We build garden machines for a large manufacturer that sells them under its own name and reopens our price every year.
We need a robotic lawn mower that finds its way with three cameras, for gardens without a boundary wire.

1. We need 20,000 a year at a factory cost of no more than 280 euros. Motors, bearings, seals and battery cells must be in sizes that several makers sell.
2. We mould plastics and assemble by hand. Our largest press closes with 800 tonnes, and we have no paint shop.
3. It mows 1,000 m² in a 12-hour day, charging included, with two hours of mowing per charge. The rating is 18 V and 115 W.
4. It climbs a 35% slope.
5. The owner sets the cutting height by hand, without tools, at least from 25 to 55 mm. The cut stays level and the setting can be read at a glance.
6. It is at most 650 mm long, 450 mm wide, 330 mm high and 12 kg. One person carries it in one hand.
7. It uses our existing dock, which gives 21 V at 2 A. Two flat prongs, 40 mm wide and 4 mm thick, stand 39 mm either side of the middle. Their upper faces are 128 mm above the ground, and they reach 65 mm behind the mower's foremost point.
8. It lives outdoors and is hosed clean: IP56.
9. It meets EN 50636-2-107. The blades stop within 2 s of a press on the stop control or of lifting.
10. It notices an obstacle at no more than 25 N of push.
11. A root that passes under the front may push the cutting unit rearward with 130 N, without damage.
12. The owner changes blades with one key. A dealer changes the battery without opening the electronics.

---

I start with the slope, because it sizes the drive. At the full 12 kg, a 35% slope asks for 39 N, and rolling on grass (coefficient 0.1) for another 11 N. With 220 mm wheels, 50 N × 0.11 m / 2 is 2.75 N·m per wheel. A common 42 mm planetary gear motor, 150:1 and 25 W, gives 5 N·m at 35 rpm, or 0.4 m/s.

At that speed a 200 mm cut covers 288 m² an hour, or about 230 m² with overlap. The lawn then takes 4.3 hours of mowing. With two recharges of about 3 hours (5 Ah at 2 A, plus the taper), the day comes to about 10.3 hours.

**Where the disc can go**

Two driven rear wheels steer the mower, and two casters carry the front. Four driven wheels would need two more gear motors, which the price rules out. A single middle caster would have to stand some 38 mm further forward to clear the disc's guard, and would leave the mower easier to tip.

The casters also limit the cut. Each sweeps a radius of 63 mm and passes the guard's ribs by about 5 mm. Behind the guard, the deep rear of the chassis is about as close. A wider cut would mean a longer mower, and the day's sum doesn't ask for it.

The wheels sit directly on the gear motors' shafts. Half of 12 kg, 59 N, acts 28 mm outside the gearbox's face, which is 1.7 N·m of bending. Crossing a 35% slope adds 39 N / 2 × 0.11 m, or 2.1 N·m, at the uphill wheel. I leave both to the gearbox's own bearings and save two axle bearings, but the makers' permitted load has yet to confirm that. One bearing size, the 608, serves the casters and the height screw.

Three small blades swing on a 172 mm disc. The 60 W motor drives it directly at 2,800 rpm, and the blades fold back when they strike something. Disc, blades and rotor have about 0.0006 kg·m². Stopping them in 2 s takes 0.0006 × 293 / 2 = 0.09 N·m, against the motor's rated 0.2.

**A level cut through a sealed floor**

Hinging the motor on a 150 mm arm would be cheap. At either end of a 40 mm range, though, the disc would tilt by 7.7°, which is 27 mm across the cut. So the whole cutter slides on two 8 mm stainless rods, and a rubber bellows closes the opening in the floor.

A motor for the height would cost more than a knob, so I use a knob under the lid. A 50 mm lead covers 20 to 60 mm in 288°, and a simple dial reads the height. A fine screw would need many turns and a counter. The price of the steep lead is that it doesn't lock itself. The cutter's 15 N puts 0.12 N·m on the knob, and two ball plungers in notches hold about 0.6 N·m. An upward knock beyond roughly 90 N can therefore shift the setting.

**One dry room**

Sealing each board and motor separately would multiply seals and plugs. Instead, one tub with one cover holds the six circuit boards, closed by a 4 mm sponge cord squeezed to 2.7 mm. The cover's screws stand outside the cord. The gear motors enter from the sides on flanges with O-rings and lip seals. The battery has its own bay under the tub, with a sealed hatch and six screws, so the electronics stay closed when it is changed. The carrying handle belongs to the tub, so lifting doesn't pull on the shell's mounts. It leaves 96 × 32 mm for the fingers.

For the dock, the bumper has two slots, 60 × 25 mm, which leave 10 mm either side of each prong. Behind them, phosphor bronze springs hang to 125.5 mm above the ground. The prongs lift them by 2.5 mm. The tub's floor backs each spring up to its first bend, so the prong has an arm of only 22 mm. The strip behind the bend bows a little too, and the spring presses with roughly 10 N.

**Feeling a fence post**

Motor current can't detect the obstacle: 25 N adds only 1.4 N·m per wheel, less than the slope does. A sprung front bumper alone would miss the flanks. So the whole shell floats on four rubber posts, about 7 N/mm together, and Hall sensors read three magnets in it, two at the nose and one at the tail. They trip at 2.5 mm, or 18 N.

The caster stems drop 12 mm when the front is lifted, which takes their magnets away from two more sensors. If only the tail is lifted the casters stay down, so the main board has a tilt sensor to catch that. But it must let the 19° of a 35% slope pass, so I set it to 25°, and by then the drive wheels are some 130 mm up with the blades turning. So the rear also needs a sensor that trips as the drive wheels lose their load. Its mounting is still to be worked out, as the wheels sit rigidly on the tub and nothing moves when they unload. The model that follows has neither this sensor nor the shaft ends that point 1 asks for, and can't be released before both are in it. The 150 mm stop bar sits on top, behind the lid. Two springs ask for 9 N to start it and 15 N at its full 4 mm.

One camera looks forward from the nose, 249 mm up. It can't see the ground beside the mower, where the nose swings in a turn, so a pod on each shoulder carries another. Whether the three find the way without a boundary wire isn't shown: lens angles and software must be settled, then tried in gardens.

**Materials and moulds**

At 20,000 a year, moulds pay for nearly every body part. With no paint shop, the large visible panels are ASA, coloured through and stable in sunlight. The shell's projected area is at most 0.15 m². At 40 MPa it needs 6 MN, or about 600 tonnes, which our press can give. Shell and bumper are separate because the recess under the shell's lip would be an undercut in one piece.

The tub is glass-filled polypropylene. Motor flanges, caster forks and the cutting disc are glass-filled nylon, for stiffness around screws. The cap that slides on the rods is acetal, which runs dry on steel. Rods and disc hub are turned; blades and charging contacts are stamped.

**Leads, assembly and service**

Combs along the tub's walls keep leads away from the moving cutter, whose own lead has slack for 40 mm. Camera, lamp and rain leads leave through three sealed M12 sockets.

Assembly starts in the open tub, with rods and bellows. The cutter is lowered over the rods, and a bridge ties their tops. Hub and guard follow from below, the drives from the sides, then contacts, casters and boards. The cover goes on with its keys and switch already fitted. Knob, stop bar, lid and nose come next, then the battery. The shell is lowered over the nose and held by four nuts from below. Wheels and disc come last. The blade screws take one 3 mm hex key from underneath.

**Against the brief**

1. Cost: not costed, so the 280 euros is open until every piece is priced. The hand-set height, the missing axle bearings, the shared 608 and the unpainted panels serve it. Bearings, seals and cells are common sizes. The motors are common frames with special shaft ends, which weakens a second source. That misses the brief: both motors need shaft ends that several makers list, which may cost a metal hub in each wheel. The disc's hub must then be held on as securely without the screw in the shaft's end.
2. Press and paint: met, at about 600 tonnes for the shell and with no part that we paint. The pods' small inserts go out for chroming.
3. Area and running time: to be tested. The pack's 90 Wh allows 45 W on average over two hours; at the full 115 W it lasts 47 minutes. The voltage and power ratings are met: five cells in series give 18 V, and two 25 W drives, the 60 W cutter and about 5 W of electronics and lamps make 115 W.
4. Slope: torque met, 2.75 against 5 N·m. Grip on wet grass is to be tested.
5. Cutting height: range met, 20 to 60 mm. The dial has a tick for every 5 mm; as ticks alone would have to be counted, every second one has its figure, 6 mm high. How well figures sunk in black plastic read in poor light is to be tested. Level is to be tested: the guides' play alone would allow 0.9°, or 3 mm across the cut.
6. Size: met, 589 × 403 × 297 mm over handle and finger lift. Mass is estimated at 10.5 kg, to be weighed. The handle has room for four fingers; its strength is to be tested.
7. Dock: met on position, as the springs touch 59 mm behind the foremost point and the prongs reach 65 mm; contact after a season outdoors is to be tested.
8. IP56: to be tested, the bellows and cutter seal first.
9. Standard and blade stop: missed when only the tail is lifted; the rest is to be tested. Braking through shorted windings fades as the disc slows, so the run-down time must be worked out from the motor's data.
10. Obstacle: 18 N by calculation. Pushes at the corners, which turn the shell, are to be tested. Sideways at a tail corner, 25 N moves the two front magnets by only about 1.7 mm, too little to trip. The tail's magnet moves 3.6 mm with the shell and 2.3 mm more as it turns, about 6 mm in all, and so trips at some 10 N.
11. Root: to be tested. I estimate 230 MPa in the more loaded rod, below the yield of bright-drawn bar, about 400 MPa, but the plastic guides and sockets in the same path are unproven, and their stresses need a calculation before release.
12. Service: met for blades and battery.

design.py (build123d, millimetres) builds the pieces and their assembly, and ends with product, the parts list, where each made piece names the folder of its shop programs. Its other words: bodies: what moves as one, the first standing still; joins: how the copies of a body hold; joints: a tree, each at 0 in the pose drawn; stops: copies that meet at the end of a range; couples: gears, screws, belts and cables; followers: pushed along until they touch; rolls: how it runs on the floor; springs: their two ends; cables: drawn only; order: each copy with the way it comes from, and how far; show: about six seconds of the product at work; along: threaded on before the wire is fixed; slings: cloth or cord fast to two bodies; yearly: how many are made in a year; spec: the ratings, loads, sizes and flows of such a product; drives: what moves each axis; unit: two parts of one bought reducer or screw. Part 1 of 4:

FILE: design.py
import math
from functools import cache
from itertools import accumulate

from build123d import *

# x runs rearward from the rear axle, -y is the mower's left, z is up from the lawn. Body panels are built in these coordinates.

SIDES = (-1, 1)
UP, DOWN, FRONT, REAR = (0, 0, 1), (0, 0, -1), (-1, 0, 0), (1, 0, 0)
DRAFT = 1.5
BODY_WALL = 3.5  # shell and bumper
WALL = 3  # chassis
TRIM_WALL = 2.5  # deck
SEAM = 0.5

# Screws as (boss, pilot, clearance), inserts and magnets
BIG = (8.6, 3.2, 4.7)  # thread-forming 4.2
SMALL = (6.2, 2.2, 3.4)  # thread-forming 2.9
SMALL_STIFF = 2.5  # its pilot in glass-filled nylon
INSERT_BOSS, INSERT_D, INSERT_L = 9.6, 5, 8  # M4 heat-set insert
M4_CLEAR, M5_CLEAR, M8_WASHER = 4.5, 5.5, (8.4, 16, 1.6)
MAGNET_D, MAGNET_T, MAGNET_SUNK, MAGNET_POST = 6, 3, 0.2, 8.6
BONDED_SEAL = (4.6, 9, 1)  # under each M4 head that passes through the sealed chassis
GLUE = 0.1

# Shell: control points of the right half, one line a station from nose to tail, each from the skirt up over the shoulder to the deck
SHELL_NET = [
    [(-413, 0, 30), (-412, 0, 90), (-411, 0, 142), (-410, 0, 160), (-408, 0, 166), (-402, 0, 172), (-392, 0, 183), (-382, 0, 191), (-369, 0, 194), (-346, 0, 197)],
    [(-410, 58, 30), (-409, 58, 90), (-408, 58, 142), (-407, 57, 160), (-405, 57, 166), (-400, 55, 172), (-390, 49, 184), (-380, 44, 191), (-367, 38, 194), (-346, 27, 197)],
    [(-401, 114, 30), (-400, 113, 90), (-399, 112, 142), (-397, 111, 160), (-396, 111, 168), (-391, 108, 175), (-383, 100, 186), (-373, 89, 194), (-361, 73, 198), (-341, 52, 201)],
    [(-378, 155, 30), (-377, 154, 90), (-376, 152, 142), (-374, 150, 162), (-373, 149, 171), (-367, 144, 187), (-357, 133, 206), (-348, 118, 215), (-340, 95, 212), (-327, 65, 212)],
    [(-333, 182, 30), (-332, 181, 90), (-331, 179, 142), (-330, 177, 164), (-328, 173, 182), (-324, 166, 208), (-315, 153, 234), (-307, 128, 243), (-301, 101, 229), (-297, 72, 229)],
    [(-271, 195, 30), (-271, 194, 90), (-271, 192, 142), (-270, 190, 171), (-269, 184, 197), (-267, 177, 230), (-263, 165, 258), (-257, 133, 266), (-254, 105, 244), (-253, 74, 243)],
    [(-205, 196, 30), (-205, 195, 90), (-205, 192, 142), (-205, 190, 178), (-205, 185, 209), (-205, 182, 244), (-205, 172, 277), (-202, 136, 281), (-201, 105, 253), (-201, 75, 252)],
    [(-139, 196, 30), (-139, 195, 90), (-139, 192, 142), (-139, 189, 182), (-140, 186, 218), (-142, 181, 255), (-143, 172, 287), (-143, 140, 287), (-143, 104, 262), (-143, 73, 263)],
    [(-68, 197, 30), (-68, 195, 90), (-68, 192, 142), (-68, 189, 185), (-69, 187, 221), (-70, 182, 252), (-72, 170, 280), (-73, 141, 282), (-73, 102, 271), (-74, 69, 273)],
    [(4, 199, 30), (4, 197, 90), (4, 195, 142), (4, 192, 184), (3, 189, 218), (1, 184, 247), (-1, 170, 274), (-2, 137, 279), (-7, 97, 273), (-16, 65, 276)],
    [(67, 200, 30), (67, 198, 90), (67, 197, 142), (66, 195, 185), (65, 193, 215), (61, 187, 241), (54, 169, 271), (45, 135, 280), (31, 90, 273), (15, 56, 275)],
    [(104, 201, 30), (103, 199, 90), (102, 198, 142), (101, 196, 185), (99, 195, 214), (93, 185, 237), (83, 162, 267), (72, 128, 280), (54, 77, 273), (32, 44, 273)],
    [(118, 168, 30), (117, 167, 90), (116, 166, 142), (115, 165, 186), (113, 164, 215), (107, 156, 239), (100, 138, 267), (87, 107, 282), (65, 58, 274), (39, 30, 272)],
    [(141, 89, 30), (140, 89, 90), (139, 88, 142), (138, 87, 186), (135, 86, 216), (129, 83, 241), (120, 74, 268), (103, 58, 283), (72, 32, 277), (43, 16, 274)],
    [(149, 0, 30), (148, 0, 90), (147, 0, 142), (146, 0, 186), (142, 0, 216), (137, 0, 242), (127, 0, 269), (108, 0, 284), (75, 0, 279), (45, 0, 275)],
]
AXLE_Z = 110
SKIRT_Z, LIP_Z, TAIL_Z = 48, 146, 194
LIP_STATION = 2  # the ring of the net that runs along the lip
BUMPER_SEAM = [(-268, LIP_Z), (-206, SKIRT_Z)]  # its slanting ends, seen from the side
ARCH = [(-123, SKIRT_Z), (-121, 86), (-118, 120), (-110, 151), (-93, 183), (-65, 210), (-28, 225), (10, 228), (42, 222), (67, 209), (86, TAIL_Z)]
FLARE_Y, FLARE_LEAN, FLARE_R = 200.5, 0.015, (124, 164)  # the lip round the wheel arch, and where it fades
DECK_OPENING = [(-376, 62, 14), (-359, 82, 20), (-313, 92, 60), (68, 92, 56)]  # the shell floats 5 rearward and 4 sideways round the deck
SCOOP_FLOOR = [(-212, 222, 6), (-208, 158, 10), (-181, 97, 8), (-147, 101, 8), (-145, 222, 6)]  # in each flank; its rear edge stands upright
SCOOP_RIM = [(-251, 226, 14), (-246, 155, 20), (-200, 62, 14), (-129, 68, 12), (-126, 226, 14)]
SCOOP_Y, SCOOP_DEPTH = 186.8, 10
BUMPER_BOSSES = [(-384, 96), (-369, 130), (-279, 176)]
FRONT_POST, REAR_POST = (-369, 84, 163), (115, 62, 218)  # feet of the rubber posts
POST_D, POST_H, POST_PLATE, POST_STUD = 10, 15, 1, 10  # 7 N/mm sideways, all four together
POST_NUT_FLANGE, POST_NUT_FLATS, POST_NUT_H = (10, 0.8), 7, 4.6  # serrated flange nut M4
BUMP_MAGNET = (-333, 112, 187.6)  # 36 mT at its Hall sensor on settled posts; 12% under the value learnt at rest is a collision, 2.5 mm or 18 N
TAIL_MAGNET = (50, -105, BUMP_MAGNET[2])  # it feels a sideways push at the tail, which hardly moves the front ones

# Bumper: (station, standing out from the lip, height) along each of its lines
BUMPER_FOOT = [(0, 11.6, 40), (2.2, 11.6, 40), (3, 7.6, 40), (4, 4.6, 40), (5, 2.6, 40), (6.5, 2.2, 40)]
BUMPER_CREASE = [(0, 13, 64), (2.2, 13, 64), (3, 9, 64), (4, 6, 64), (5, 4, 64), (6.5, 3.6, 64)]
BUMPER_EDGE = [(0, 9.5, 97), (1.4, 9.5, 99), (2.25, 7.5, 131), (3, 5, 131), (4, 3.4, 131), (5, 1.6, 132), (6.5, 1.2, 132)]
BUMPER_LEDGE = [(0, -11, 114), (1.25, -11, 115), (2.25, -3, 137), (3, -1.5, 137), (6.5, -1.5, 137)]
BUMPER_TOP = [(0, -12, LIP_Z), (1.25, -12, LIP_Z), (2.25, -3.5, LIP_Z), (3, -2, LIP_Z), (6.5, -2, LIP_Z)]
BUMPER_FLANGE = 17
PANEL_PROUD = 1.2
PANEL_FRONT = [(0, 89), (84, 91), (128, 121), (210, 121)]  # its top edge seen from the front
PANEL_END = [(-316, 122), (-276, 65)]
CHIN_Z, CHIN_Y = 60, (94, 116)
TEETH_Y, TOOTH_W, TOOTH_H = (15, 45, 75), 14, 3.5
SLOT_Y, SLOT_Z, SLOT_END_X = (9, 69), (118, 143), -381  # for the dock's prongs
STRIP_ENDS, STRIP_Z, STRIP_T = (2.85, 4.95), 137, 2.5  # stations of the corner lamps

# Side pods
POD_WAY = Vector(-0.2, 0.6, 0.77).normalized()  # they stand out of the shoulder this way
POD_OUTLINE = [(-317, 144, 231), (-306, 136, 239), (-286, 132, 248), (-252, 130, 260), (-210, 131, 271), (-172, 138, 279), (-148, 150, 283), (-139, 162, 282), (-143, 171, 276),
               (-152, 178, 262), (-161, 182, 245), (-173, 183, 232), (-190, 183, 227), (-229, 181, 226), (-254, 178, 227), (-280, 170, 228), (-305, 157, 228)]
INSERT_OUTLINE = [(-308, 148, 235), (-295, 148, 244), (-273, 150, 254), (-246, 154, 265), (-221, 160, 272), (-232, 175, 253), (-242, 179, 232), (-280, 169, 233), (-300, 157, 233)]
POD_RIM, POD_FIELD, POD_BORDER, POD_INSERT_T = 3.4, 1.8, 4, 1.2
POD_FLAT_Y = 131.8  # a flat on the rim takes the gate
HOOD = [((-219, 192, 266), (-0.074, 0.255, 0.964)), ((-167, 189, 256), (0.75, 0.62, -0.2)), ((-219, 192, 266), (-0.88, 0.16, 0.44)), ((-219, 192, 266), (-0.42, 0.9, 0.02)),
        ((-167, 192, 270), (0.8, 0.5, 0.33)), ((-219, 189.5, 266), (0, 0.95, -0.3))]  # a point and the normal of each facet; the last holds the lens
VISOR, VISOR_Y = [(-230, 262), (-174, 266, 2), (-173, 255), (-150, 255), (-150, 290), (-230, 290)], 193
SIDE_LENS = (-197, 187, 252)
POCKET_X, POCKET_Y, POCKET_Z = (-224, -174), 142, 238  # the camera's room in the shell
PLUG_WINDOW = (-221, -177, 142.5, 166)  # in its floor; the camera's M12 plug passes, and rain drains
POD_SCREWS, POD_SOCKET = [(-288, 147, 233), (-151, 160, 267)], (6.6, 11.4)  # the pod's bosses stand in sockets of the shell, and are screwed from below
CAMERA_W, CAMERA_DEPTH, CAMERA_EARS, CAMERA_L, LENS_D = 22, 17, 17, 32, 14  # M12 lens
SIDE_CAMERA_Y = SIDE_LENS[1] - CAMERA_L  # the back of its housing
LAMP_COUPLER, COUPLER_D, COUPLER_L = (-240, 144, 162), 7, 24  # parts the bumper's lamp from the camera's lead

# Deck: nose, lid and stop bar
CROWN_X, CROWN_Z, CROWN_SPINE_R, CROWN_R = -140, 287.5, 2835, 480
DECK_Y, NOSE_FOOT_Z, NOSE_SEAM_X = 87, 187, -354.5
NOSE_FACE = ((-384, 0, 275), (-0.982, 0, -0.186))
CAP_FACETS = [((-384, 40, 275), (-0.27, 0.905, 0.33)), ((-382, 43, 263), (-0.856, 0.508, -0.096))]
CAP_FOOT = Plane((NOSE_SEAM_X, 0, NOSE_FOOT_Z), z_dir=(0.02, 0, 1))
NOSE_FACET = ((-355, 48, 277), (-0.373, 0.873, 0.313))
DECK_SIDE = ((-265, DECK_Y, 266), (0, 1, 0.018))
DECK_CHAMFER = ((-265, DECK_Y, 266), (-0.028, 0.72, 0.69))
BEZEL_OUTLINE = [(47, 203, 4), (35, 271, 2)]  # (y, z, radius)
BEZEL_HOOD_FOOT, BEZEL_HOOD_FRONT = [(35, 231, 1), (28, 270, 1)], [(27, 235, 1), (21, 262, 1)]
BEZEL_HOOD_H, BEZEL_LEDGE = 9, 2.5
FRONT_LENS = (-381, 0, 249)
FRONT_CAMERA_X = FRONT_LENS[0] + CAMERA_L + 2  # the back of its housing
BEZEL_SCREWS = (32, 220)
GROOVES_Y, GROOVE_W, GROOVE_DEPTH = (-60, -40, -20, 0, 20, 40, 60), 8, 0.7
RIBS_END = [(-129, -90), (-109, 0), (-129, 90)]
PANEL_ROWS, PANEL_R = [(-135, 284.3), (3, 286.5)], 650  # the smooth rear of the lid
WEDGE = [((-55, 0, 285), (-0.33, 0, 0.94)), ((-20, 37, 297), (-0.22, 0.78, 0.59)), ((-20, 0, 297), (0.72, 0, 0.69))]
LID_FRONT = [(-265, 295), (-265, 274), (-257, 251)]  # its seam, seen from the side
LID_REAR_X, LID_EDGE_Z = 3, (251, 268)
HINGE, HINGE_D, TONGUE_Y, TONGUE_END, NOTCH_END, HINGE_GAP = (-259, 279.5), 5, 31, 5.8, 8, 1.6  # trunnions
STAY = [(-46, -5.5), (-45.8, -17, 3), (-6, -24, 10), (8, -23, 6), (22, -14, 6), (40, -13), (58, 8), (-6, 8), (-6, -5.5)]  # a plate under the lid, from the hinge; its toe stops the open lid
LID_OPEN, STAY_T, LID_RIB, LID_RIB_T = 105, 3.4, [(30, -13), (200, -1.5), (200, 9), (30, 9)], 2.2
STAY_SLOT_Y, STAY_SLOT_Z = (31, 37.5), 230
RAIN_X, RAIN_Y = -263, 4.5
NOSE_FEET, FOOT_W = [(-322, 94.5, 16), (-269, 94.5, 42)], 18  # with the height of their gussets
CATCH = (-26, 58, 268)  # lid magnets
STOP_OUTLINE = [(7, 75, 3), (52, 75, 30)]
STOP_TOP, STOP_TRAVEL = 289.5, 4
STOP_WALL, STOP_FLOOR_Z, STOP_RIM_Z = 2.2, 266, 274  # wall and floor
STOP_SKIRT_Z = 272
STOP_FRAME = [(4, 84, 2), (60, 84, 48)]
STOP_POST, STOP_POST_D, STOP_POST_Z, STOP_GUIDE_Z = (29.5, 52), 7.4, 253, 283  # under the bar's middle; the guides are long enough not to wedge
STOP_MAGNET = (STOP_POST[0], 36, 245.5)  # 23 mT at its Hall sensor, 110 mT when pressed; the mower runs only between 10 and 40
STOP_FRAME_SCREW, STOP_FRAME_FOOT = (-5, 56), (34, 66)
SPRING_OD, SPRING_WIRE, SPRING_COILS, SPRING_FREE = 17, 1.1, 4, 27
SPRING_FITTED = STOP_TOP - STOP_WALL - STOP_FLOOR_Z

# Chassis tub and its cover
TUB_PLAN = [(-352, 112, 16), (-330, 146, 16), (-284, 146, 16), (-250, 112, 16), (-96, 112, 16), (-74, 134, 16), (98, 134, 20)]
RIM_Z, FRONT_FLOOR_Z, MID_FLOOR_Z, REAR_FLOOR_Z = 160, 138, 112, 60
FLOOR_STEPS_X = (-271, -53)
FLANGE_W, FLANGE_T, EAR_T = 7, 4.5, 4
SEAL_LINE, SEAL_D, GROOVE = 2, 4, (4.4, 2.7)  # sponge cord, squeezed by a third
NOSE_SCREWS = [(-364, -64), (-364, 0), (-364, 64)]  # from below, where the nose overhangs
COVER_SCREWS = [(110, 0), *[(x, s * y) for x, y in ((-300, 158), (-232, 124), (-168, 124), (-106, 124), (-50, 146), (62, 146), (110, 102)) for s in SIDES]]
HANDLE_X, HANDLE_Y, HANDLE_W, HANDLE_RIBS = 165, 94, 18, (-60, -30, 0, 30, 60)  # it leaves 96 x 32 for four fingers
BAY_R, HATCH_SEAL_LINE = 3, 5.5
BAY, BAY_ROOF_Z, BAY_LEAD, BAY_RIB = (33.5, 76.5, -46.6, 80.6), 135, (62, 66), (58, 2.8, 85)  # the rib locates the pack
HATCH_SCREWS = [(38, -61), (72, -61), (19, 17), (90.5, 17), (38, 95), (72, 95)]
HATCH_OUTLINE = (13, 95, -68, 102)
CELL_D, CELL_PITCH, PACK_H, PACK_BOARD, PAD_T = 18.8, 18.4, 68, 5, 5
PAD_SIZE, PACK_SOCKET, PACK_SOCKET_Z = (40, 90), (-21, -11, 40, 62), (38, 62)  # it faces the hatch
ROOF_Z, WELL_Z, TOWER_Z = 186, 250, 264
TOWER, WELL = [(-266, 82, 6), (56, 82, 30)], [(-226, 68, 10), (90, 68, 2)]
TROUGH, TROUGH_Z, TROUGH_T = [(21, 61, 3), (90, 61, 2)], 241, 1.4  # the stop bar's magnets and posts dip into it; it drains to the rear
PANEL_SOCKETS, SOCKET_HOLE = [(-294, -121), (-294, 121), (-316, 0)], 16.2  # M12, for cameras, lamps and rain electrodes
SOCKET_FACE, SOCKET_TAIL, PLUG_REACH, PLUG_BEND, PLUG_ARM = 10, 13, 8.5, 26, 29
COMBS_X, COMB_Z = (-195, -130), 150
COMB_SLOTS = {"charge": (82, 2.4), "vision": (89, 4), "sensors": (96, 3.5)}  # y and diameter of each lead that they keep off the cutter
GROMMET_HOLE, GROMMET_BORE = 22, 5  # the battery lead's plug passes the hole; the grommet is split
VENT_HOLE, VENT = 12, (76, 0, ROOF_Z)
SWITCH_AT, SWITCH_D, SWITCH_HEAD, SWITCH_BUTTON, SWITCH_TRAVEL = (-108, 0, WELL_Z), 19, (22, 2), 14.5, 2.5  # the main switch, under the lid
SWITCH_THREAD, SWITCH_DEPTH, SWITCH_TABS, SWITCH_NUT, SWITCH_NUT_Z = 16, 30, 7, 22, (-2, -5)
KEYS, KEY_D, KEY_FOOT_Z, KEYPAD_SQUEEZE = [(-70, -27), (-70, -9), (-70, 9), (-70, 27)], 11, 243.2, 0.55
LAMPS, KEYPAD = [(-54, -9), (-54, 9)], [(-80, 35.5, 3), (-46, 35.5, 3)]
CONTACT_AT, CONTACT_W, CONTACT_T, CONTACT_R = (-315, 39, FRONT_FLOOR_Z), 14, 0.6, 3
APRON_Y, APRON_Z = [(-92, -49), (-29, 29), (49, 92)], 94
CONTACT_RUNS, CONTACT_BENDS, CONTACT_TAIL, CONTACT_PEG, CONTACT_HOLES = (28, 22, 8), (30, -60), 16, 10, (4.2, 3.1)

# Boards
BOARD_T, BOARD_Z, KEY_BOARD_Z, BOARD_HOLE = 1.6, 150, 236.4, 3.2
MAIN_BOARD, MAIN_HOLES = [(-92, 78, 3), (44, 78, 3)], [(-84, -70), (-84, 70), (-62, 0), (36, -42), (36, 42)]
VISION_BOARD, VISION_HOLES = [(-300, 66, 3), (-234, 66, 3)], [(-293, -30), (-293, 30), (-241, -30), (-241, 30)]
SENSOR_BOARD, SENSOR_HOLES = [(-345, 87, 2), (-319, 118, 2), (-304, 118, 2), (-304, 106, 2), (-327, 91, 2)], [(-336, -84), (-336, 0), (-336, 84)]
BUMP_BOARD = [(-342, 108, 2), (-337, 117, 2), (-329.5, 117, 2), (-329.5, 86, 2), (-321, 78, 2), (-321, 22, 2), (-329.5, 13, 2)]  # under the cover's roof
BUMP_BOARD_Z, BUMP_HOLES = 179.4, [(-327, -72), (-327, -28), (-327, 28), (-327, 72)]
TAIL_BOARD, TAIL_HOLES = [(-22, 6, 2), (22, 6, 2)], [(-18, 0), (18, 0)]  # about the tail's magnet, at the bump board's height
TAIL_SCREWS = [(TAIL_MAGNET[0] + x, TAIL_MAGNET[1] + y) for x, y in TAIL_HOLES]
KEY_BOARD, KEY_HOLES = [(-92, 46, 3), (40, 46, 3)], [(-84, -39), (-84, 39), (-48, -39), (-48, 39), (14, -39), (14, 39)]
CHIP_AT, CHIP_W, CHIP_H, SPACER_H = (-267, 0), 15, 1.4, 3
SPREADER_T, SPREADER_X, SPREADER_Y, SPREADER_FIN = 1.2, 32, 42, 20
SPREADER_HOLES = [(x - CHIP_AT[0], y) for x, y in VISION_HOLES]
SOCKETS = {"battery": (32, 0), "left motor": (-68, -64), "right motor": (-68, 64), "cutter": (-83, 26), "charge": (-84, -24), "sensors": (-60, -20), "vision": (-60, -33), "keys": (-47, -2),
           "bump": (-22, 42), "switch": (-28, -42)}  # on the main board
VISION_SOCKETS = {"left camera": (-292, -55), "right camera": (-292, 55), "front camera": (-242, 55), "link": (-242, -55)}
BUMP_SOCKETS = {"link": (-336, -44), "rain": (-326, 46), "left lamp": (-335.5, -97), "right lamp": (-335.5, 97)}
SENSOR_SOCKET, KEY_SOCKET = (-336, -64), (-32, 24)
TAIL_SOCKETS = [(42, -105), (34, -24)]  # on the tail board and the key board

# Drive wheels; heights along the axle count from the end of the gear motor's shaft
WHEEL_Y, WHEEL_R, WHEEL_TURN = 178, 110, 28.5
TYRE_R, TYRE_FACES, TYRE_MID, LUGS, LUG_TURN = 101, (-26, 15.5), -4, 24, -3
RIM_R, RIM_FACES, WEB_T = (90.3, 94), (-24, 13), 3
COVER_R, COVER_FACE, SPOKE_PAIRS, TAB_Z = 89.4, 16, 5, 9
NARROW_POCKET = [(38, 1.2, 0.8), (63, 3.6, 3), (78, 11.5, 2)], [(23, 2, 1), (62, 8, 3), (87, 20.5, 2.5)]  # floor and mouth, between the spokes of a pair
WIDE_POCKET, POCKET_DEPTH = ([(29, 4, 1.5), (58, 16, 3), (73, 12.5, 2)], [(22, 6, 2), (59, 21.5, 3), (92, 13, 2.5)]), 7
POCKET_STEPS_R, POCKET_STEP_H = (48, 40), 2.5  # each pocket's floor steps up toward the hub
TYRE_LINE_R, TYRE_LINE = 95.5, 0.4  # a fine groove round the outer wall
SHAFT_D, SHAFT_FLATS, SHAFT_HEX_L = 14, 12, 18
PAD_Y, PAD_BORE, PAD_SCREW, MOTOR_FLANGE_T = 146, 46, 25, 4
GEARBOX_D, GEARBOX_PCD, GEAR_MOTOR_L, GEARBOX_PILOT = 42, 35, 118, 25  # 42 mm planetary gearbox

# Casters
CASTER_AT, CASTER_R, CASTER_W, TRAIL, CASTER_SPOKES = (-312, 112), 40, 30, 22, 5  # the wheels swing clear of the bumper wherever the shell floats
FORK_GAP, FORK_W, FORK_TOP, FORK_CROWN = 34, 44, 94, 4
FORK_LEG = [(-TRAIL - 11, CASTER_R - 11, 10), (-TRAIL + 7, CASTER_R - 11, 10), (16, FORK_TOP - 14, 12), (16, FORK_TOP, 4), (-17, FORK_TOP, 4), (-TRAIL - 11, CASTER_R + 14, 20)]
STEM_D, STEM_COLLAR, STEM_TIP_Z, STEM_TOP_Z, CASTER_DROP = 9.8, (18, 3), 77.5, 143, 12  # plated, the stem still drops by its weight through bushes that are pressed in and wet
STEM_SQUARE, STEM_NECK = 8, 3.5  # the fork holds the stem by it while the nut is tightened
LIFT_SEAT = 0.6  # the magnet stands clear of the steel: 34 mT at its Hall sensor, 3 mT when dropped; 8 mT, half way, is a lift
DOME_R, DOME_Z, DOME_T = 9.5, 146.2, 2  # the stem's head rises into the tub's floor
BRACKET_Z, BRACKET_R, BRACKET_TURNS = (98, 126), 21, (30, 150, 270)
CLIP_Z = BRACKET_Z[1] + 1 + CASTER_DROP
BEARING_D, BEARING_W, BEARING_BORE, HUB_W = 22, 7, 8, 24  # ball bearing 608

# Cutter and height unit, drawn at mid height
CUTTER_X, CUT_Z, LIFT, LEAD = -165, 40, 20, 50  # 20 to 60 high in less than one turn
CUP_R, CUP_Z, CUP_EARS_R, GUARD_SCREWS_R = 42, (72, 172), 46.5, 35
CUTTER_MOTOR_D, CUTTER_MOTOR_L, CUTTER_PCD, CUTTER_SHAFT, SHAFT_FLAT = 57, 62, 38, 8, 3.5
THROAT_R, THROAT_Z = 60, 123  # the bellows' flange is clamped on it from inside the tub
ROD_R, ROD_TURN, ROD_D, ROD_Z, GUIDE_Z = 74, 135, 8, (115, 226), (150, 186)
GUIDE_SLOT = 0.6  # the rear guide is oblong by so much each way, as the cap grows more with heat than tub and bridge
SCREW_D, NUT_Z, NUT_D, NUT_SCREWS_R = 16, (185, 197, 201), 26, 18
SCREW_Z, THREAD_END_Z, END_WASHER, END_GAP = (NUT_Z[0] - LIFT, 264), NUT_Z[2] + LIFT, (8.4, 24, 2), 1  # the nut stops on a washer at each end, before the guides do
KEEPERS_R, KEEPER_WASHER = 14.5, (3.2, 9, 0.8)
CAP_RIM_H, CAP_EAR_D = 8, 12  # the rim and the ears' cups take a knock on the guard
CAP_HOLES_R, CAP_HOLE, CAP_NOTCH, CAP_LEAD_TURN = 32, 9, 6, 45  # the motor's lead is laid in from the side; the other holes let its heat out
CUP_EARS, MOTOR_SCREWS, THIRDS = range(0, 360, 90), range(45, 360, 90), (0, 120, 240)
CUP_FOOT_R = CUP_R - (CUP_Z[1] - CUP_Z[0]) * math.tan(math.radians(0.6))
TAP_DEPTH, TAP_DRILL, TAP_DRILL_DEPTH = 10, 3.3, 13  # M4 in the rods' ends
BELLOWS_T, BELLOWS_WEBS, BELLOWS_R, BELLOWS_Z, BELLOWS_GRIP = 1.3, 9, (46, 56), 81, 0.45
BELLOWS_RIM_R, BELLOWS_RIM_T, BELLOWS_SQUEEZE = 66.6, 3, 0.6
RING_Z, RING_SCREWS_R, RING_SCREWS = THROAT_Z + BELLOWS_RIM_T - BELLOWS_SQUEEZE, 70, range(45, 405, 60)
COLLAR_R, COLLAR_H = 42.9, 5  # it squeezes the lower cuff by a quarter
KNOB_R, KNOB_Z, KNOB_SQUARE, HEIGHT_STEP = 28, (251.4, 270), 6, 5  # a tick and a click for each step
KNOB_SWING, KNOB_STEP, KNOB_TICKS = 360 * LIFT / LEAD, 360 * HEIGHT_STEP / LEAD, 2 * LIFT // HEIGHT_STEP + 1
FIGURES_R, DIGIT, STROKE = 41.5, (3.4, 6), 0.9  # beside every second tick
DIGITS = {"0": "abcdef", "2": "abdeg", "3": "abcdg", "4": "bcfg", "5": "acdfg", "6": "acdefg"}  # the strokes of each, clockwise from the top; g is the middle one
PLUNGERS_R, PLUNGER_D, PLUNGER_L, PLUNGER_COLLAR = 26.3, 6, 6, (6.5, 1)  # two of them hold 0.6 N m; the cutter's weight asks 0.1
BALL_D, BALL_Z, BALL_TRAVEL = 5, 249.9, (-1.4, 0.2)  # it presses into a notch of the knob's skirt
HUB_Z, HUB_FLANGE_R, HUB_SCREWS_R, SET_SCREW_Z = (47, 50, 56, 63.5), 22, 16, 60
HUB_PILOT, HUB_NECK = 16, 20
SHAFT_END_Z, SHAFT_TAP = 52, 14  # a screw draws the floor of the hub's bore against the shaft's end
DISC_R, DISC_Z, PIVOT_R, GUARD_R = 86, 41.6, 76, 108
GUARD_Z = 35.5  # its rim lies 4 below the blades, and 1.5 below their screws' heads
COMB_GAP, COMB_H, COMB_PITCH, COMB_TEETH, GUARD_RIB_R, GUARD_RIB_T = 9, 15.5, 10, 12, 117, 2.8  # each tooth has a rib
BLADE_L, BLADE_W, BLADE_T, BLADE_HOLE, BLADE_HOLE_AT, BLADE_BEVEL = 35, 18, 0.6, 6.3, 11, 20
BLADE_HOLES = (0, BLADE_L - 2 * BLADE_HOLE_AT)
SHOULDER_D, SHOULDER_L, BLADE_SCREW_HEAD, BLADE_SCREW_L, PAD_Z = 6, 1.4, (10, 2.6), 10, 41
RELIEF_D, RELIEF_L = 3.2, 1.1  # the thread runs out into it, so that the shoulder seats on the insert

# ---------------------------------------------------------------- shapes that many pieces use


def both(half):
    """A whole outline, counter-clockwise, from the corners (x, y, radius) of its +y half, listed from front to rear."""
    return [(p[0], -p[1], *p[2:]) for p in half] + [p for p in half[::-1] if p[1]]


def across(half):
    """The same for corners (y, z, radius), listed from below."""
    return list(half) + [(-p[0], *p[1:]) for p in half[::-1] if p[0]]


def oblong(x0, x1, y0, y1, r=0):
    return [(x0, y0, r), (x1, y0, r), (x1, y1, r), (x0, y1, r)]


def pairs(spots):
    return [(p[0], s * p[1], *p[2:]) for p in spots for s in SIDES]


def polar(r, angle, centre=(0, 0)):
    return centre[0] + r * math.cos(math.radians(angle)), centre[1] + r * math.sin(math.radians(angle))


def lean(height, angle=DRAFT):
    return height * math.tan(math.radians(angle))


def outline(corners, grow=0.0, z=0.0, plane=Plane.XY):
    """A wire through corners (u, v, radius), moved outward by grow, at height z over the plane."""
    spots = [Vector(c[0], c[1], z) for c in corners]
    hand = math.copysign(1, sum(a.X * b.Y - b.X * a.Y for a, b in zip(spots, spots[1:] + spots[:1])))
    turns = []
    for k, p in enumerate(spots):
        a, b = (p - spots[k - 1]).normalized(), (spots[(k + 1) % len(spots)] - p).normalized()
        p += Vector(a.Y + b.Y, -a.X - b.X) * (hand * grow / (1 + a.dot(b)))
        r = corners[k][2] if len(corners[k]) > 2 else 0
        r = r and max(r + grow * hand * math.copysign(1, a.cross(b).Z), 0.4)
        half = math.acos(max(-1, min(1, a.dot(b)))) / 2
        turns.append((p - a * r * math.tan(half), r and p + (b - a).normalized() * r * (1 / math.cos(half) - 1), p + b * r * math.tan(half)))
    edges = []
    for turn, following in zip(turns, turns[1:] + turns[:1]):
        edges += [Edge.make_three_point_arc(*turn)] if isinstance(turn[1], Vector) else []
        edges.append(Edge.make_line(turn[2], following[0]))
    return Wire(edges).transform_shape(plane.reverse_transform)


def prism(corners, z0, z1, draft=0.0, grow=0.0, plane=Plane.XY):
    """The outline carried from z0 to z1; it narrows on its way by the draft."""
    if not draft:
        return Solid.extrude(Face(outline(corners, grow, z0, plane)), plane.z_dir * (z1 - z0))
    return stack(corners, [(z0, grow), (z1, grow - lean(abs(z1 - z0), draft))], plane)


def stack(corners, levels, plane=Plane.XY):
    """The outline lofted straight through levels (height, grown by)."""
    return Solid.make_loft([outline(corners, grow, z, plane) for z, grow in levels], ruled=True)


def turned(profile, at=(0, 0, 0), way=UP):
    """The profile (radius, height, corner radius) revolved about the line through at."""
    return Solid.revolve(Face(outline(profile, plane=Plane.XZ)), 360, Axis.Z).moved(Plane(at, z_dir=way).location)


def peg(at, way, length, d, draft=0.0):
    """A round of diameter d at at, that widens by the draft along way."""
    return turned([(0, 0), (d / 2, 0), (d / 2 + lean(length, draft), length), (0, length)], at, way)


def pilot(at, way, depth, d):
    """A cored hole with a lead-in at its mouth."""
    return turned([(0, 0), (d / 2 + 0.4, 0), (d / 2, 0.5), (d / 2 - lean(depth, 0.5), depth), (0, depth)], at, way)


def magnet_hole(at, way, depth):
    """A seat for a magnet at the mouth of a cored post; the rim takes the knocks."""
    r, seat = (MAGNET_D + GLUE) / 2, MAGNET_T + MAGNET_SUNK
    return turned([(0, 0), (r, 0), (r, seat), (r - 0.6, seat), (r - 0.6 - lean(depth, 0.55), depth), (0, depth)], at, way)


def hexagon(flats):
    return [polar(flats / math.sqrt(3), 60 * k) for k in range(6)]


def facets(planes, wall=0.0):
    """Trims the part in hand to planes (point, normal) and their mirror images, wall inside them."""
    for (x, y, z), (a, b, c) in planes:
        for s in SIDES if b else (1,):
            split(bisect_by=Plane((x, s * y, z), z_dir=(a, s * b, c)).offset(-wall), keep=Keep.BOTTOM)


# ---------------------------------------------------------------- the shell's surface


def ease(t):
    t = min(max(t, 0), 1)
    return t * t * (3 - 2 * t)


def weights(t):
    k = math.floor(t)
    t -= k
    return zip(range(k - 1, k + 3), ((1 - t) ** 3 / 6, (3 * t**3 - 6 * t * t + 4) / 6, (-3 * t**3 + 3 * t * t + 3 * t + 1) / 6, t**3 / 6))


def control(i, j):
    tail, top = len(SHELL_NET) - 1, len(SHELL_NET[0]) - 1
    if not 0 <= j <= top:
        edge = min(max(j, 0), top)
        return tuple(2 * a - b for a, b in zip(control(i, edge), control(i, 2 * edge - j)))
    x, y, z = SHELL_NET[abs(i) if i <= tail else 2 * tail - i][j]
    return x, y if 0 <= i <= tail else -y, z


def shell_point(u, v):
    """The cubic B-spline of the net at station u and ring v, flared round the wheel arch."""
    terms = [(a * b, control(i, j)) for i, a in weights(u) for j, b in weights(v)]
    x, y, z = (sum(w * p[k] for w, p in terms) for k in range(3))
    flare = ease((FLARE_R[1] - math.hypot(x, max(z - AXLE_Z, 0))) / (FLARE_R[1] - FLARE_R[0])) * ease((11.6 - u) / 1.6) * ease((6.5 - v) / 1.5)
    return Vector(x, y + flare * (FLARE_Y - FLARE_LEAN * z - y), z)


@cache
def shell_spot(u, v):
    """A point of the surface, and its outward normal."""
    along, up = shell_point(u + 0.02, v) - shell_point(u - 0.02, v), shell_point(u, v + 0.02) - shell_point(u, v - 0.02)
    return shell_point(u, v), up.cross(along).normalized()


def opposite(p):
    return Vector(p.X, -p.Y, p.Z)


@cache
def skin(out=0.0):
    """The solid inside the shell's surface, moved outward by out. It runs on straight below the skirt, and rises in a chimney through the deck's opening."""
    stations, rings = [k / 4 for k in range(4 * len(SHELL_NET) - 3)], [k / 3 for k in range(3 * len(SHELL_NET[0]) - 2)]
    rows = [[p + n * out for p, n in (shell_spot(u, v) for u in stations)] for v in rings]
    rows = [[a + (b - a) * ((z + out - a.Z) / (b.Z - a.Z)) for a, b in zip(*rows[:2])] for z in range(-50, 30, 20)] + rows
    rows.append([Vector(p.X, p.Y, 310 - out) for p in rows[-1]])
    rounds = [row[:0:-1] + [opposite(p) for p in row[:-1]] for row in rows]
    wires = [Wire([Edge.make_spline(r, periodic=True, parameters=list(range(len(r) + 1)))]) for r in rounds]
    faces = [Face(wires[0]), *Shell.make_loft(wires[:-1]).faces(), *Shell.make_loft(wires[-2:], ruled=True).faces(), Face(wires[-1])]
    return Solid(Shell(faces)).fix()


@cache
def shoulder_face(out):
    """The same surface under the right pod only."""
    rows = [[p + n * out for p, n in (shell_spot(2.75 + k / 4, v / 4) for k in range(22))] for v in range(17, 31)]
    return Face.make_surface_from_array_of_points(rows, 0.02, min_deg=3)


@cache
def shoulder(out):
    return Solid.extrude(shoulder_face(out), POD_WAY * -70).fix()


def lip_line(table, out=0.0, up=0.0, ends=None):
    """Points round the right half of the nose, from a table of (station, standing out from the lip, height)."""
    def read(u, k):
        u = min(abs(u), table[-1][0])
        a, b = next(p for p in zip(table, table[1:]) if u <= p[1][0])
        return a[k] + (b[k] - a[k]) * (u - a[0]) / (b[0] - a[0])

    first, last = ends or (0, table[-1][0])
    line, steps = [], round(8 * (last - first))
    for u in (first + (last - first) * k / steps for k in range(steps + 1)):
        p, n = shell_spot(u, LIP_STATION)
        reach, z = (sum(read(u + d, k) for d in (-0.08, 0, 0.08)) / 3 for k in (1, 2))
        line.append(Vector(p.X, p.Y, z + up) + Vector(n.X, n.Y).normalized() * (reach + out))
    return line


def curve(points):
    return Edge.make_spline(points, parameters=list(range(len(points))))


def nose_band(*lines):
    """The solid inside lines that run round the nose, one above the other."""
    rings = [[opposite(p) for p in line[:0:-1]] + line for line in lines]
    return Solid.make_loft([Wire([curve(r), Edge.make_line(r[-1], r[0])]) for r in rings], ruled=True)


def at_height(table, z):
    return [(u, out, z) for u, out, _ in table]


# ---------------------------------------------------------------- shell, bumper and pods


def through(corners):
    """A side view's outline, carried across the whole mower."""
    return prism(corners, -230, 230, plane=Plane.XZ)


def ahead_of_seam(gap=0.0):
    (x0, z0), (x1, z1) = BUMPER_SEAM
    return [(-460, z0), (x0 - gap, z0, 9), (x1 + (x1 - x0) / 2 - gap, z1 + (z1 - z0) / 2), (-460, z1 + (z1 - z0) / 2)]


def under_shell():
    """What lies below the shell's lower edge."""
    with BuildPart() as below:
        with BuildSketch(Plane.XZ):
            with BuildLine():
                FilletPolyline((-480, LIP_Z), *BUMPER_SEAM, radius=9)
                Line(BUMPER_SEAM[1], ARCH[0])
                Spline(*ARCH)
                Polyline(ARCH[-1], (220, TAIL_Z), (220, -70), (-480, -70), (-480, LIP_Z))
            make_face()
        extrude(amount=270, both=True)
    return below.part


def scoop(side, wall=0.0):
    plane = Plane((0, side * SCOOP_Y, SCOOP_FLOOR[0][1] - 36), x_dir=(1, 0, 0), z_dir=(0, -1, -side * lean(1, 0.7)))
    rings = [[(x, z - plane.origin.Z, r) for x, z, r in ring] for ring in (SCOOP_FLOOR, SCOOP_RIM)]
    return Solid.make_loft([outline(ring, wall / 3, -side * (out - wall), plane) for ring, out in zip(rings, (0, SCOOP_DEPTH + 3))], ruled=True)


def camera_pocket(side, wall=0.0):
    return prism(oblong(*POCKET_X, side * POCKET_Y, side * 200, 1.5), POCKET_Z - wall, 300, -0.6, wall)


def shell_bosses():
    return [(x, y, LIP_Z) for x, y in pairs(BUMPER_BOSSES)] + [(x, y, z + POST_H) for x, y, z in pairs([FRONT_POST, REAR_POST])]


def plug_window(side):
    x0, x1, y0, y1 = PLUG_WINDOW
    return oblong(x0, x1, side * y0, side * y1, 2)


@cache
def make_shell():
    with BuildPart() as room:
        add(skin(-BODY_WALL))
        add([scoop(s, BODY_WALL) for s in SIDES] + [camera_pocket(s, BODY_WALL) for s in SIDES], mode=Mode.SUBTRACT)
        add([peg(at, UP, 75, INSERT_BOSS, 0.5) for at in shell_bosses()], mode=Mode.SUBTRACT)
        add([peg(at, UP, 40, MAGNET_POST, 0.55) for at in pairs([BUMP_MAGNET])] + [peg(TAIL_MAGNET, UP, 95, MAGNET_POST, 0.55)], mode=Mode.SUBTRACT)
        add([peg((x, y, z - WALL), UP, 25, POD_SOCKET[1], 1) for x, y, z in pairs(POD_SCREWS)], mode=Mode.SUBTRACT)
    with BuildPart() as cored:
        for at in shell_bosses():
            add(turned([(0, 0), (INSERT_D / 2, 0), (INSERT_D / 2, INSERT_L), (INSERT_D / 2 - 0.3, INSERT_L), (INSERT_D / 2 - 0.85, 68), (0, 68)], at))
        add([magnet_hole(at, UP, 40) for at in pairs([BUMP_MAGNET])] + [magnet_hole(TAIL_MAGNET, UP, 95)])
        add(skin(0.3 - BODY_WALL), mode=Mode.INTERSECT)
    with BuildPart() as shell:
        add(skin())
        add(under_shell(), mode=Mode.SUBTRACT)
        add(peg((*TAIL_MAGNET[:2], LIP_Z), UP, 90, 2 * MAGNET_POST))  # the tail magnet's post reaches below the arch; the room trims this to it
        add(prism(both(DECK_OPENING), 170, 330), mode=Mode.SUBTRACT)
        add([scoop(s) for s in SIDES] + [camera_pocket(s) for s in SIDES], mode=Mode.SUBTRACT)
        add(room.part, mode=Mode.SUBTRACT)
        add(cored.part, mode=Mode.SUBTRACT)
        add([prism(plug_window(s), POCKET_Z + 1, POCKET_Z - BODY_WALL - 1, 1) for s in SIDES], mode=Mode.SUBTRACT)
        add([peg(at, UP, 25, POD_SOCKET[0], 1) + peg(at, DOWN, WALL + 1, SMALL[2]) for at in pairs(POD_SCREWS)], mode=Mode.SUBTRACT)
    return shell.part


def bumper_room(wall):
    """The bumper's inside, wall within its face."""
    down = -wall * 0.55
    return nose_band(lip_line(at_height(BUMPER_CREASE, 20), 0.7 - wall), lip_line(BUMPER_CREASE, -wall), lip_line(BUMPER_EDGE, -wall, down), lip_line(BUMPER_LEDGE, -wall, down),
                     lip_line(BUMPER_TOP, -wall, -wall))


def slot(side, grow=0.0):
    return oblong(side * SLOT_Y[0], side * SLOT_Y[1], SLOT_Z[0], SLOT_Z[1] + 2 * (grow > 0), 1.5)


def under_chin():
    teeth = [p for y in TEETH_Y for p in ((y - TOOTH_W / 2 - 1, CHIN_Z), (y - TOOTH_W / 2, CHIN_Z - TOOTH_H), (y + TOOTH_W / 2, CHIN_Z - TOOTH_H), (y + TOOTH_W / 2 + 1, CHIN_Z))]
    edge = [*teeth, (CHIN_Y[0], CHIN_Z), (CHIN_Y[1], SKIRT_Z), (230, SKIRT_Z), (230, 0)]
    return prism(across(edge), -460, -100, plane=Plane.YZ)


def strip_band(inner, outer, z0, z1, short=0.0, draft=0.0):
    """A band along the right corner of the nose, between two distances from the lip."""
    rings = []
    for z, less in ((z0, 0), (z1, lean(z1 - z0, draft))):
        ends = (STRIP_ENDS[0] + short + less / 50, STRIP_ENDS[1] - short - less / 50)
        a, b = (lip_line([(0, out, z), (7, out, z)], ends=ends) for out in (inner + less, outer - less))
        rings.append(Wire([curve(a), Edge.make_line(a[-1], b[-1]), curve(b[::-1]), Edge.make_line(b[0], a[0])]))
    return Solid.make_loft(rings, ruled=True)


@cache
def lamp_windows():
    window = strip_band(-8.5, 3, STRIP_Z + GLUE, LIP_Z + 1)
    return [window, window.mirror(Plane.XZ)]


def bumper_opening(z0, z1):
    """The hole in the bumper's top flange, round the ears for its screws."""
    reach = [(0, -30), (1.3, -30), (1.6, -BUMPER_FLANGE - 2), (3, -BUMPER_FLANGE), (7, -BUMPER_FLANGE)]
    with BuildPart() as opening:
        add(nose_band(*(lip_line([(u, out, z) for u, out in reach]) for z in (z0, z1))))
        add([peg((x, y, z0), UP, z1 - z0, 13) for x, y in pairs(BUMPER_BOSSES)], mode=Mode.SUBTRACT)
    return opening.part


@cache
def make_bumper():
    with BuildPart() as panel:
        add(nose_band(lip_line(BUMPER_CREASE, PANEL_PROUD, 0.6), lip_line(BUMPER_EDGE, PANEL_PROUD), lip_line(at_height(BUMPER_TOP, 140))))
        add(prism(across([(210, 50), *PANEL_FRONT[:0:-1]]), -460, -200, plane=Plane.YZ), mode=Mode.INTERSECT)
        add(through([(-460, 50), (PANEL_END[1][0] + 10, 50), (*PANEL_END[0], 3), (-460, PANEL_END[0][1] + 3)]), mode=Mode.INTERSECT)
    with BuildPart() as room:
        add(bumper_room(BODY_WALL))
        add([prism(oblong(-430, SLOT_END_X, s * SLOT_Y[0], s * SLOT_Y[1]), SLOT_Z[0] - TRIM_WALL, LIP_Z, -0.6, TRIM_WALL - 0.5).split(Plane.YZ.offset(SLOT_END_X), Keep.BOTTOM) for s in SIDES], mode=Mode.SUBTRACT)
    with BuildPart() as bumper:
        add(nose_band(*(lip_line(t) for t in (BUMPER_FOOT, BUMPER_CREASE, BUMPER_EDGE, BUMPER_LEDGE, BUMPER_TOP))))
        add(panel.part)
        add(through([(-460, LIP_Z + 9), *[(x - SEAM, z) for x, z in (BUMPER_SEAM[0], BUMPER_SEAM[1])], (-200, 30), (-460, 30)]), mode=Mode.INTERSECT)
        add(through(ahead_of_seam(SEAM)), mode=Mode.INTERSECT)
        add(under_chin(), mode=Mode.SUBTRACT)
        add(room.part, mode=Mode.SUBTRACT)
        add([prism(slot(s), -420, SLOT_END_X + 1, 0.6, plane=Plane.YZ) for s in SIDES], mode=Mode.SUBTRACT)
        add(bumper_opening(LIP_Z - BODY_WALL - 1, LIP_Z + 1), mode=Mode.SUBTRACT)
        add(lamp_windows(), mode=Mode.SUBTRACT)
        add([peg((x, y, LIP_Z), DOWN, BODY_WALL + 1, M4_CLEAR) for x, y in pairs(BUMPER_BOSSES)], mode=Mode.SUBTRACT)
    return bumper.part


@cache
def make_right_lamp_strip():
    with BuildPart() as strip:
        add(strip_band(-1.5 - STRIP_T, -1.5, STRIP_Z + GLUE, LIP_Z - GLUE, 0.005, 0.7))
    return strip.part


def make_left_lamp_strip():
    with BuildPart() as strip:
        add(make_right_lamp_strip())
        mirror(about=Plane.XZ, mode=Mode.REPLACE)
    return strip.part


def pod_mark(points, levels, corners=(), square=True, flank=None):
    """A solid through an outline on the shoulder, with walls square to it or along POD_WAY; levels: (height over the outline, drawn in by);
    flank: how far all levels are drawn in where the shoulder is steep."""
    spots = [Vector(p) for p in points]
    ups = [shoulder_face(0).normal_at(p) if square else POD_WAY for p in spots]
    ups = [up * math.copysign(1, up.dot(POD_WAY)) for up in ups]
    runs = [(b - a).normalized() for a, b in zip(spots, spots[1:] + spots[:1])]
    sides = [(a.cross(up).normalized(), b.cross(up).normalized()) for a, b, up in zip(runs[-1:] + runs, runs, ups)]
    inward = [(a + b) / max(1 + a.dot(b), 0.7) for a, b in sides]
    middle = sum(spots, Vector()) / len(spots)
    hand = math.copysign(1, inward[0].dot(middle - spots[0]))
    steep = [min(max((0.8 - up.Z) / 0.15, 0), 1) if flank else 0 for up in ups]
    rings = [[p + i * (hand * (narrower + s * ((flank or 0) - narrower))) + up * height for p, i, up, s in zip(spots, inward, ups, steep)] for height, narrower in levels]
    ends = [[p + POD_WAY * (far - (p - middle).dot(POD_WAY)) for p in ring] for ring, far in ((rings[0], -45), (rings[-1], 45))]
    knots = [0, *accumulate((b - a).length for a, b in zip(spots, spots[1:] + spots[:1]))]
    wires = []
    for ring in (ends[0], *rings, ends[1]):
        if corners:
            wires.append(Wire([Edge.make_spline((ring + ring)[a:b + 1], parameters=knots[a:b + 1]) for a, b in zip(corners, corners[1:])]))
        else:
            wires.append(Wire([Edge.make_spline(ring, periodic=True, parameters=knots)]))
    return Solid.make_loft(wires, ruled=True)


@cache
def hood(wall=0.0, planes=len(HOOD)):
    with BuildPart() as block:
        add(prism(oblong(-250, -150, 157 + wall, VISOR_Y), 231 + wall, 295))
        for k, (at, normal) in enumerate(HOOD[:planes]):
            split(bisect_by=Plane(at, z_dir=normal).offset(-wall * (1 if k else 1.5)), keep=Keep.BOTTOM)
    return block.part


def lens_recess():
    x, y, z = SIDE_LENS
    return turned([(0, -8), (LENS_D / 2 + 0.3, -8), (LENS_D / 2 + 0.4, -1), (9, -0.6), (9.4, 2.6), (0, 2.6)], (x, y, z), (0, 1, 0))

@cache
def make_right_pod():
    x, y, z = SIDE_LENS
    ears = [(x + s * CAMERA_EARS, SIDE_CAMERA_Y + CAMERA_DEPTH, z) for s in SIDES]
    with BuildPart() as field:
        add(pod_mark(POD_OUTLINE, [(-1, POD_BORDER + 2.7), (7, POD_BORDER - 2.6)]))
        add(shoulder(POD_FIELD), mode=Mode.SUBTRACT)
    with BuildPart() as bosses:
        add([peg(at, (0, 1, 0), 20, SMALL[0], 0.6) & hood(1) for at in ears])
        add([peg(at, UP, 20, SMALL[0], 0.6) & shoulder(1) for at in POD_SCREWS])
        add([pilot(at, (0, 1, 0), 11, SMALL[1]) for at in ears] + [pilot(at, UP, 13, SMALL[1]) for at in POD_SCREWS], mode=Mode.SUBTRACT)
    with BuildPart() as pod:
        add(pod_mark(POD_OUTLINE, [(-3, -1.2), (7, 4)], flank=0.8))
        add(shoulder(POD_RIM), mode=Mode.INTERSECT)
        add(field.part, mode=Mode.SUBTRACT)
        add(hood())
        add(hood(0, -1) & prism(VISOR, -183, -VISOR_Y - 1, 2, plane=Plane.XZ))
        add(hood(2), mode=Mode.SUBTRACT)
        add(turned([(0, -6), (11.6, -6), (11.2, 2.4, 0.6), (0, 2.4)], SIDE_LENS, (0, 1, 0)) - hood(1.5))
        add(peg((x, y + 2.4, z), (0, -1, 0), 8.4, 22.2, -2) & hood(1))
        add(lens_recess(), mode=Mode.SUBTRACT)
        add(shoulder(GLUE), mode=Mode.SUBTRACT)
        add(bosses.part)
        split(bisect_by=Plane((0, POD_FLAT_Y, 0), z_dir=(0, 1, 0)))
    return pod.part


def make_left_pod():
    with BuildPart() as pod:
        add(make_right_pod())
        mirror(about=Plane.XZ, mode=Mode.REPLACE)
    return pod.part


@cache
def make_right_pod_insert():
    with BuildPart() as insert:
        add(pod_mark(INSERT_OUTLINE, [(0, 1.5)], (0, 4, 6, 9), False))
        add(shoulder(POD_FIELD + GLUE + POD_INSERT_T), mode=Mode.INTERSECT)
        add(shoulder(POD_FIELD + GLUE), mode=Mode.SUBTRACT)
    return insert.part


def make_left_pod_insert():
    with BuildPart() as insert:
        add(make_right_pod_insert())
        mirror(about=Plane.XZ, mode=Mode.REPLACE)
    return insert.part


# ---------------------------------------------------------------- nose, lid and stop bar


def arched(x, z, radius, foot=120):
    """A section across the deck, arched on top."""
    y = DECK_Y + 13
    edge = z - radius + math.sqrt(radius**2 - y * y)
    corners = [(x, y, edge), (x, y, foot), (x, -y, foot), (x, -y, edge)]
    return Wire([Edge.make_three_point_arc(corners[3], (x, 0, z), corners[0]), *(Edge.make_line(a, b) for a, b in zip(corners, corners[1:]))])


@cache
def crown(wall=0.0):
    """What lies under the top of the nose and the ribbed lid."""
    rows = [(x, CROWN_Z - wall - (x - CROWN_X) ** 2 / (2 * CROWN_SPINE_R)) for x in range(-420, -59, 90)]
    return Solid.make_loft([arched(x, z, CROWN_R - wall, 150 - wall) for x, z in rows])


def grooves(x0, x1, centre_from, centre_to):
    with BuildPart() as cut:
        for y in GROOVES_Y:
            add(prism(oblong(*((x0, x1) if y else (centre_from, centre_to)), y - GROOVE_W / 2, y + GROOVE_W / 2), 260, 295))
        add(crown(GROOVE_DEPTH), mode=Mode.SUBTRACT)
    return cut.part


def face_plane(depth=0.0):
    """The nose's leaning front, depth behind it."""
    return Plane(NOSE_FACE[0], z_dir=NOSE_FACE[1]).offset(-depth)


def on_face(corners, grow, out):
    """An outline (y, z, radius), seen from the front, laid on a plane out before the nose's front."""
    plane = Plane(face_plane(-out).origin, x_dir=(0, 1, 0), z_dir=-Vector(NOSE_FACE[1]))
    return outline([(y, (z - plane.origin.Z) / plane.y_dir.Z, r) for y, z, r in across(corners)], grow, plane=plane)


def face_slab(corners, grow, out0, out1):
    return Solid.make_loft([on_face(corners, grow, out0), on_face(corners, grow, out1)], ruled=True)


def cap_body(wall=0.0):
    with BuildPart() as body:
        add(prism(oblong(-400, NOSE_SEAM_X - SEAM / 2 + wall, -95, 95), NOSE_FOOT_Z - wall, 295))
        add(crown(wall), mode=Mode.INTERSECT)
        facets(CAP_FACETS, wall)
        facets([NOSE_FACE], wall * 1.7)
        if not wall:
            fillet([e for e in body.edges() if e.center().X < NOSE_SEAM_X - 2 and e.center().Z > 270 and e.length > 20], 1)
    return body.part


@cache
def make_nose_cap():
    with BuildPart() as cap:
        add(cap_body())
        extrude(cap_body(SEAM).split(Plane.YZ.offset(NOSE_SEAM_X - SEAM / 2), Keep.BOTTOM).faces().sort_by(Axis.X)[-1], SEAM, REAR)  # it bears on the nose cover, and leaves a seam
        add(cap_body(TRIM_WALL), mode=Mode.SUBTRACT)
        add(face_slab(BEZEL_OUTLINE, 0.3, 1, -2), mode=Mode.SUBTRACT)
        add(face_slab(BEZEL_OUTLINE, -BEZEL_LEDGE, 0, -6), mode=Mode.SUBTRACT)
        split(bisect_by=CAP_FOOT)
    return cap.part


def bezel_hood(wall=0.0):
    return Solid.make_loft([on_face(BEZEL_HOOD_FOOT, -wall, -wall * 1.2 - 0.2), on_face(BEZEL_HOOD_FRONT, -wall / 2, BEZEL_HOOD_H - wall)], ruled=True)


@cache
def make_nose_bezel():
    x, _, z = FRONT_LENS
    ears, screws = [(FRONT_CAMERA_X - CAMERA_DEPTH, s * CAMERA_EARS, z) for s in SIDES], [(NOSE_SEAM_X + SEAM / 2, s * BEZEL_SCREWS[0], BEZEL_SCREWS[1]) for s in SIDES]
    steps = [p for k in range(5) for p in ((LENS_D / 2 + 0.3 + 0.8 * k, 1.6 * k), (LENS_D / 2 + 0.4 + 0.8 * k, 1.6 * k + 1.6))]
    with BuildPart() as bezel:
        add(face_slab(BEZEL_OUTLINE, 0, 0, -2))
        add(bezel_hood())
        add(bezel_hood(2), mode=Mode.SUBTRACT)
        add(turned([(0, -1.8), (LENS_D / 2 + 1.7, -1.8), (12, 5.5), (12.6, 12), (0, 12)], (x + 1, 0, z), (-1, 0, 0)) & bezel_hood(1))
        add(prism(oblong(-5, 5, z, z + 20), x - 2, x - 14, -2, plane=Plane.YZ) & bezel_hood(1))  # ties the lens tube to the hood's roof
        add([peg(at, (-1, 0, 0), 30, SMALL[0], 0.6).split(face_plane(1 - BEZEL_HOOD_H), Keep.BOTTOM) for at in ears])
        add([peg(at, (-1, 0, 0), 30, SMALL[0], 0.6).split(face_plane(1), Keep.BOTTOM) for at in screws])
        add(turned([(0, -3), (LENS_D / 2 + 0.3, -3), *steps[1:], (10.8, 14), (0, 14)], (x + 1, 0, z), (-1, 0, 0)), mode=Mode.SUBTRACT)
        add([pilot(at, (-1, 0, 0), 15, SMALL[1]) for at in ears + screws], mode=Mode.SUBTRACT)
    return bezel.part


@cache
def nose_body(wall=0.0, longer=0.0):
    with BuildPart() as body:
        add(prism(oblong(NOSE_SEAM_X + SEAM / 2 + wall - longer, -240 + wall, -95, 95), NOSE_FOOT_Z - wall, 295))
        add(crown(wall * 1.15), mode=Mode.INTERSECT)
        facets([NOSE_FACET, DECK_SIDE, DECK_CHAMFER], wall)
    return body.part


def nose_room():
    with BuildPart() as room:
        add(nose_body(TRIM_WALL, 1))
        split(bisect_by=Plane((NOSE_SEAM_X + SEAM / 2 + TRIM_WALL, 0, BEZEL_SCREWS[1]), z_dir=(1, 0, -lean(1, 0.7))))
    return room.part


def behind_nose():
    """What lies behind the nose cover's rear edge, less the tongue that carries the lid."""
    hx, hz = HINGE
    seam = [(x - HINGE_GAP, z) for x, z in LID_FRONT]
    with BuildPart() as behind:
        add(through([*seam, (seam[-1][0] + 1, 170), (-200, 170), (-200, 295)]))
        add(prism([(-280, 260), (hx - 6, 274.5), (hx + TONGUE_END, 274.5), (hx + TONGUE_END, hz + 3), (hx + TONGUE_END - 3, hz + 6.5), (-280, 295)], -TONGUE_Y, TONGUE_Y, plane=Plane.XZ), mode=Mode.SUBTRACT)
    return behind.part


def lid_side(gap=0.0):
    """What lies behind the lid's front seam and above its lower edge."""
    return [(x - gap, z - gap * (k == 2)) for k, (x, z) in enumerate(LID_FRONT)] + [(LID_REAR_X, LID_EDGE_Z[1]), (LID_REAR_X, 305), (LID_FRONT[0][0] - gap, 305)]


def nose_foot(x, y, height):
    """A lug on the nose cover's side, between two gussets."""
    s, half, top = math.copysign(1, y), FOOT_W / 2, NOSE_FOOT_Z + height
    wall, tip = s * (DECK_Y - 0.3), y + s * 6
    with BuildPart() as foot:
        add(prism(oblong(x - half, x + half, wall - s, tip), NOSE_FOOT_Z, top, 0.6))
        add(prism([(wall, NOSE_FOOT_Z), (tip, NOSE_FOOT_Z), (tip, NOSE_FOOT_Z + 2 * WALL), (wall, top)], x - half, x + half, plane=Plane.YZ), mode=Mode.INTERSECT)
        add(prism(oblong(x + WALL - half, x + half - WALL, wall - s, tip + s), NOSE_FOOT_Z + WALL, top + 1, -0.6), mode=Mode.SUBTRACT)
        add(peg((x, y, NOSE_FOOT_Z), UP, WALL, BIG[2]), mode=Mode.SUBTRACT)
    return foot.part


@cache
def make_nose_cover():
    hx, hz = HINGE
    with BuildPart() as room:
        add(nose_room())
        add([prism(oblong(hx - 12, hx + TONGUE_END + 1, s * (TONGUE_Y - 3), s * (TONGUE_Y + 1)), hz - 3.5, 295, -1) for s in SIDES], mode=Mode.SUBTRACT)
        add(prism(oblong(hx + TONGUE_END - 2, hx + TONGUE_END + 1, -TONGUE_Y, TONGUE_Y), hz - 3.5, 295, -1), mode=Mode.SUBTRACT)
    with BuildPart() as cover:
        add(nose_body())
        add([nose_foot(*foot) for foot in pairs(NOSE_FEET)])
        add(behind_nose(), mode=Mode.SUBTRACT)
        add(room.part, mode=Mode.SUBTRACT)
        add(grooves(NOSE_SEAM_X + 3, -240, NOSE_SEAM_X + 3, -279), mode=Mode.SUBTRACT)
        add(prism(oblong(RAIN_X - 3.5, RAIN_X + 3.5, -9, 9, 2), CROWN_Z - 3.5, 295), mode=Mode.SUBTRACT)
        add([peg((RAIN_X, s * RAIN_Y, 275), UP, 15, 2) for s in SIDES], mode=Mode.SUBTRACT)
        r = HINGE_D / 2 + 0.2
        add([prism([(hx - r - 0.2, hz - 5), (hx + r + 0.9, hz - 5), (hx + r, hz - 2.5), (hx + r, hz + r, r - 0.1), (hx - r, hz + r, r - 0.1)], s * (TONGUE_Y - 3.5), s * (TONGUE_Y + 2), plane=Plane.XZ) for s in SIDES], mode=Mode.SUBTRACT)
        add(prism(across([(27, 180), (25, FRONT_LENS[2] + 15, 4)]), NOSE_SEAM_X - 1, NOSE_SEAM_X + 4, plane=Plane.YZ), mode=Mode.SUBTRACT)
        add([peg((NOSE_SEAM_X - 1, s * BEZEL_SCREWS[0], BEZEL_SCREWS[1]), (1, 0, 0), 5, SMALL[2]) for s in SIDES], mode=Mode.SUBTRACT)
    return cover.part
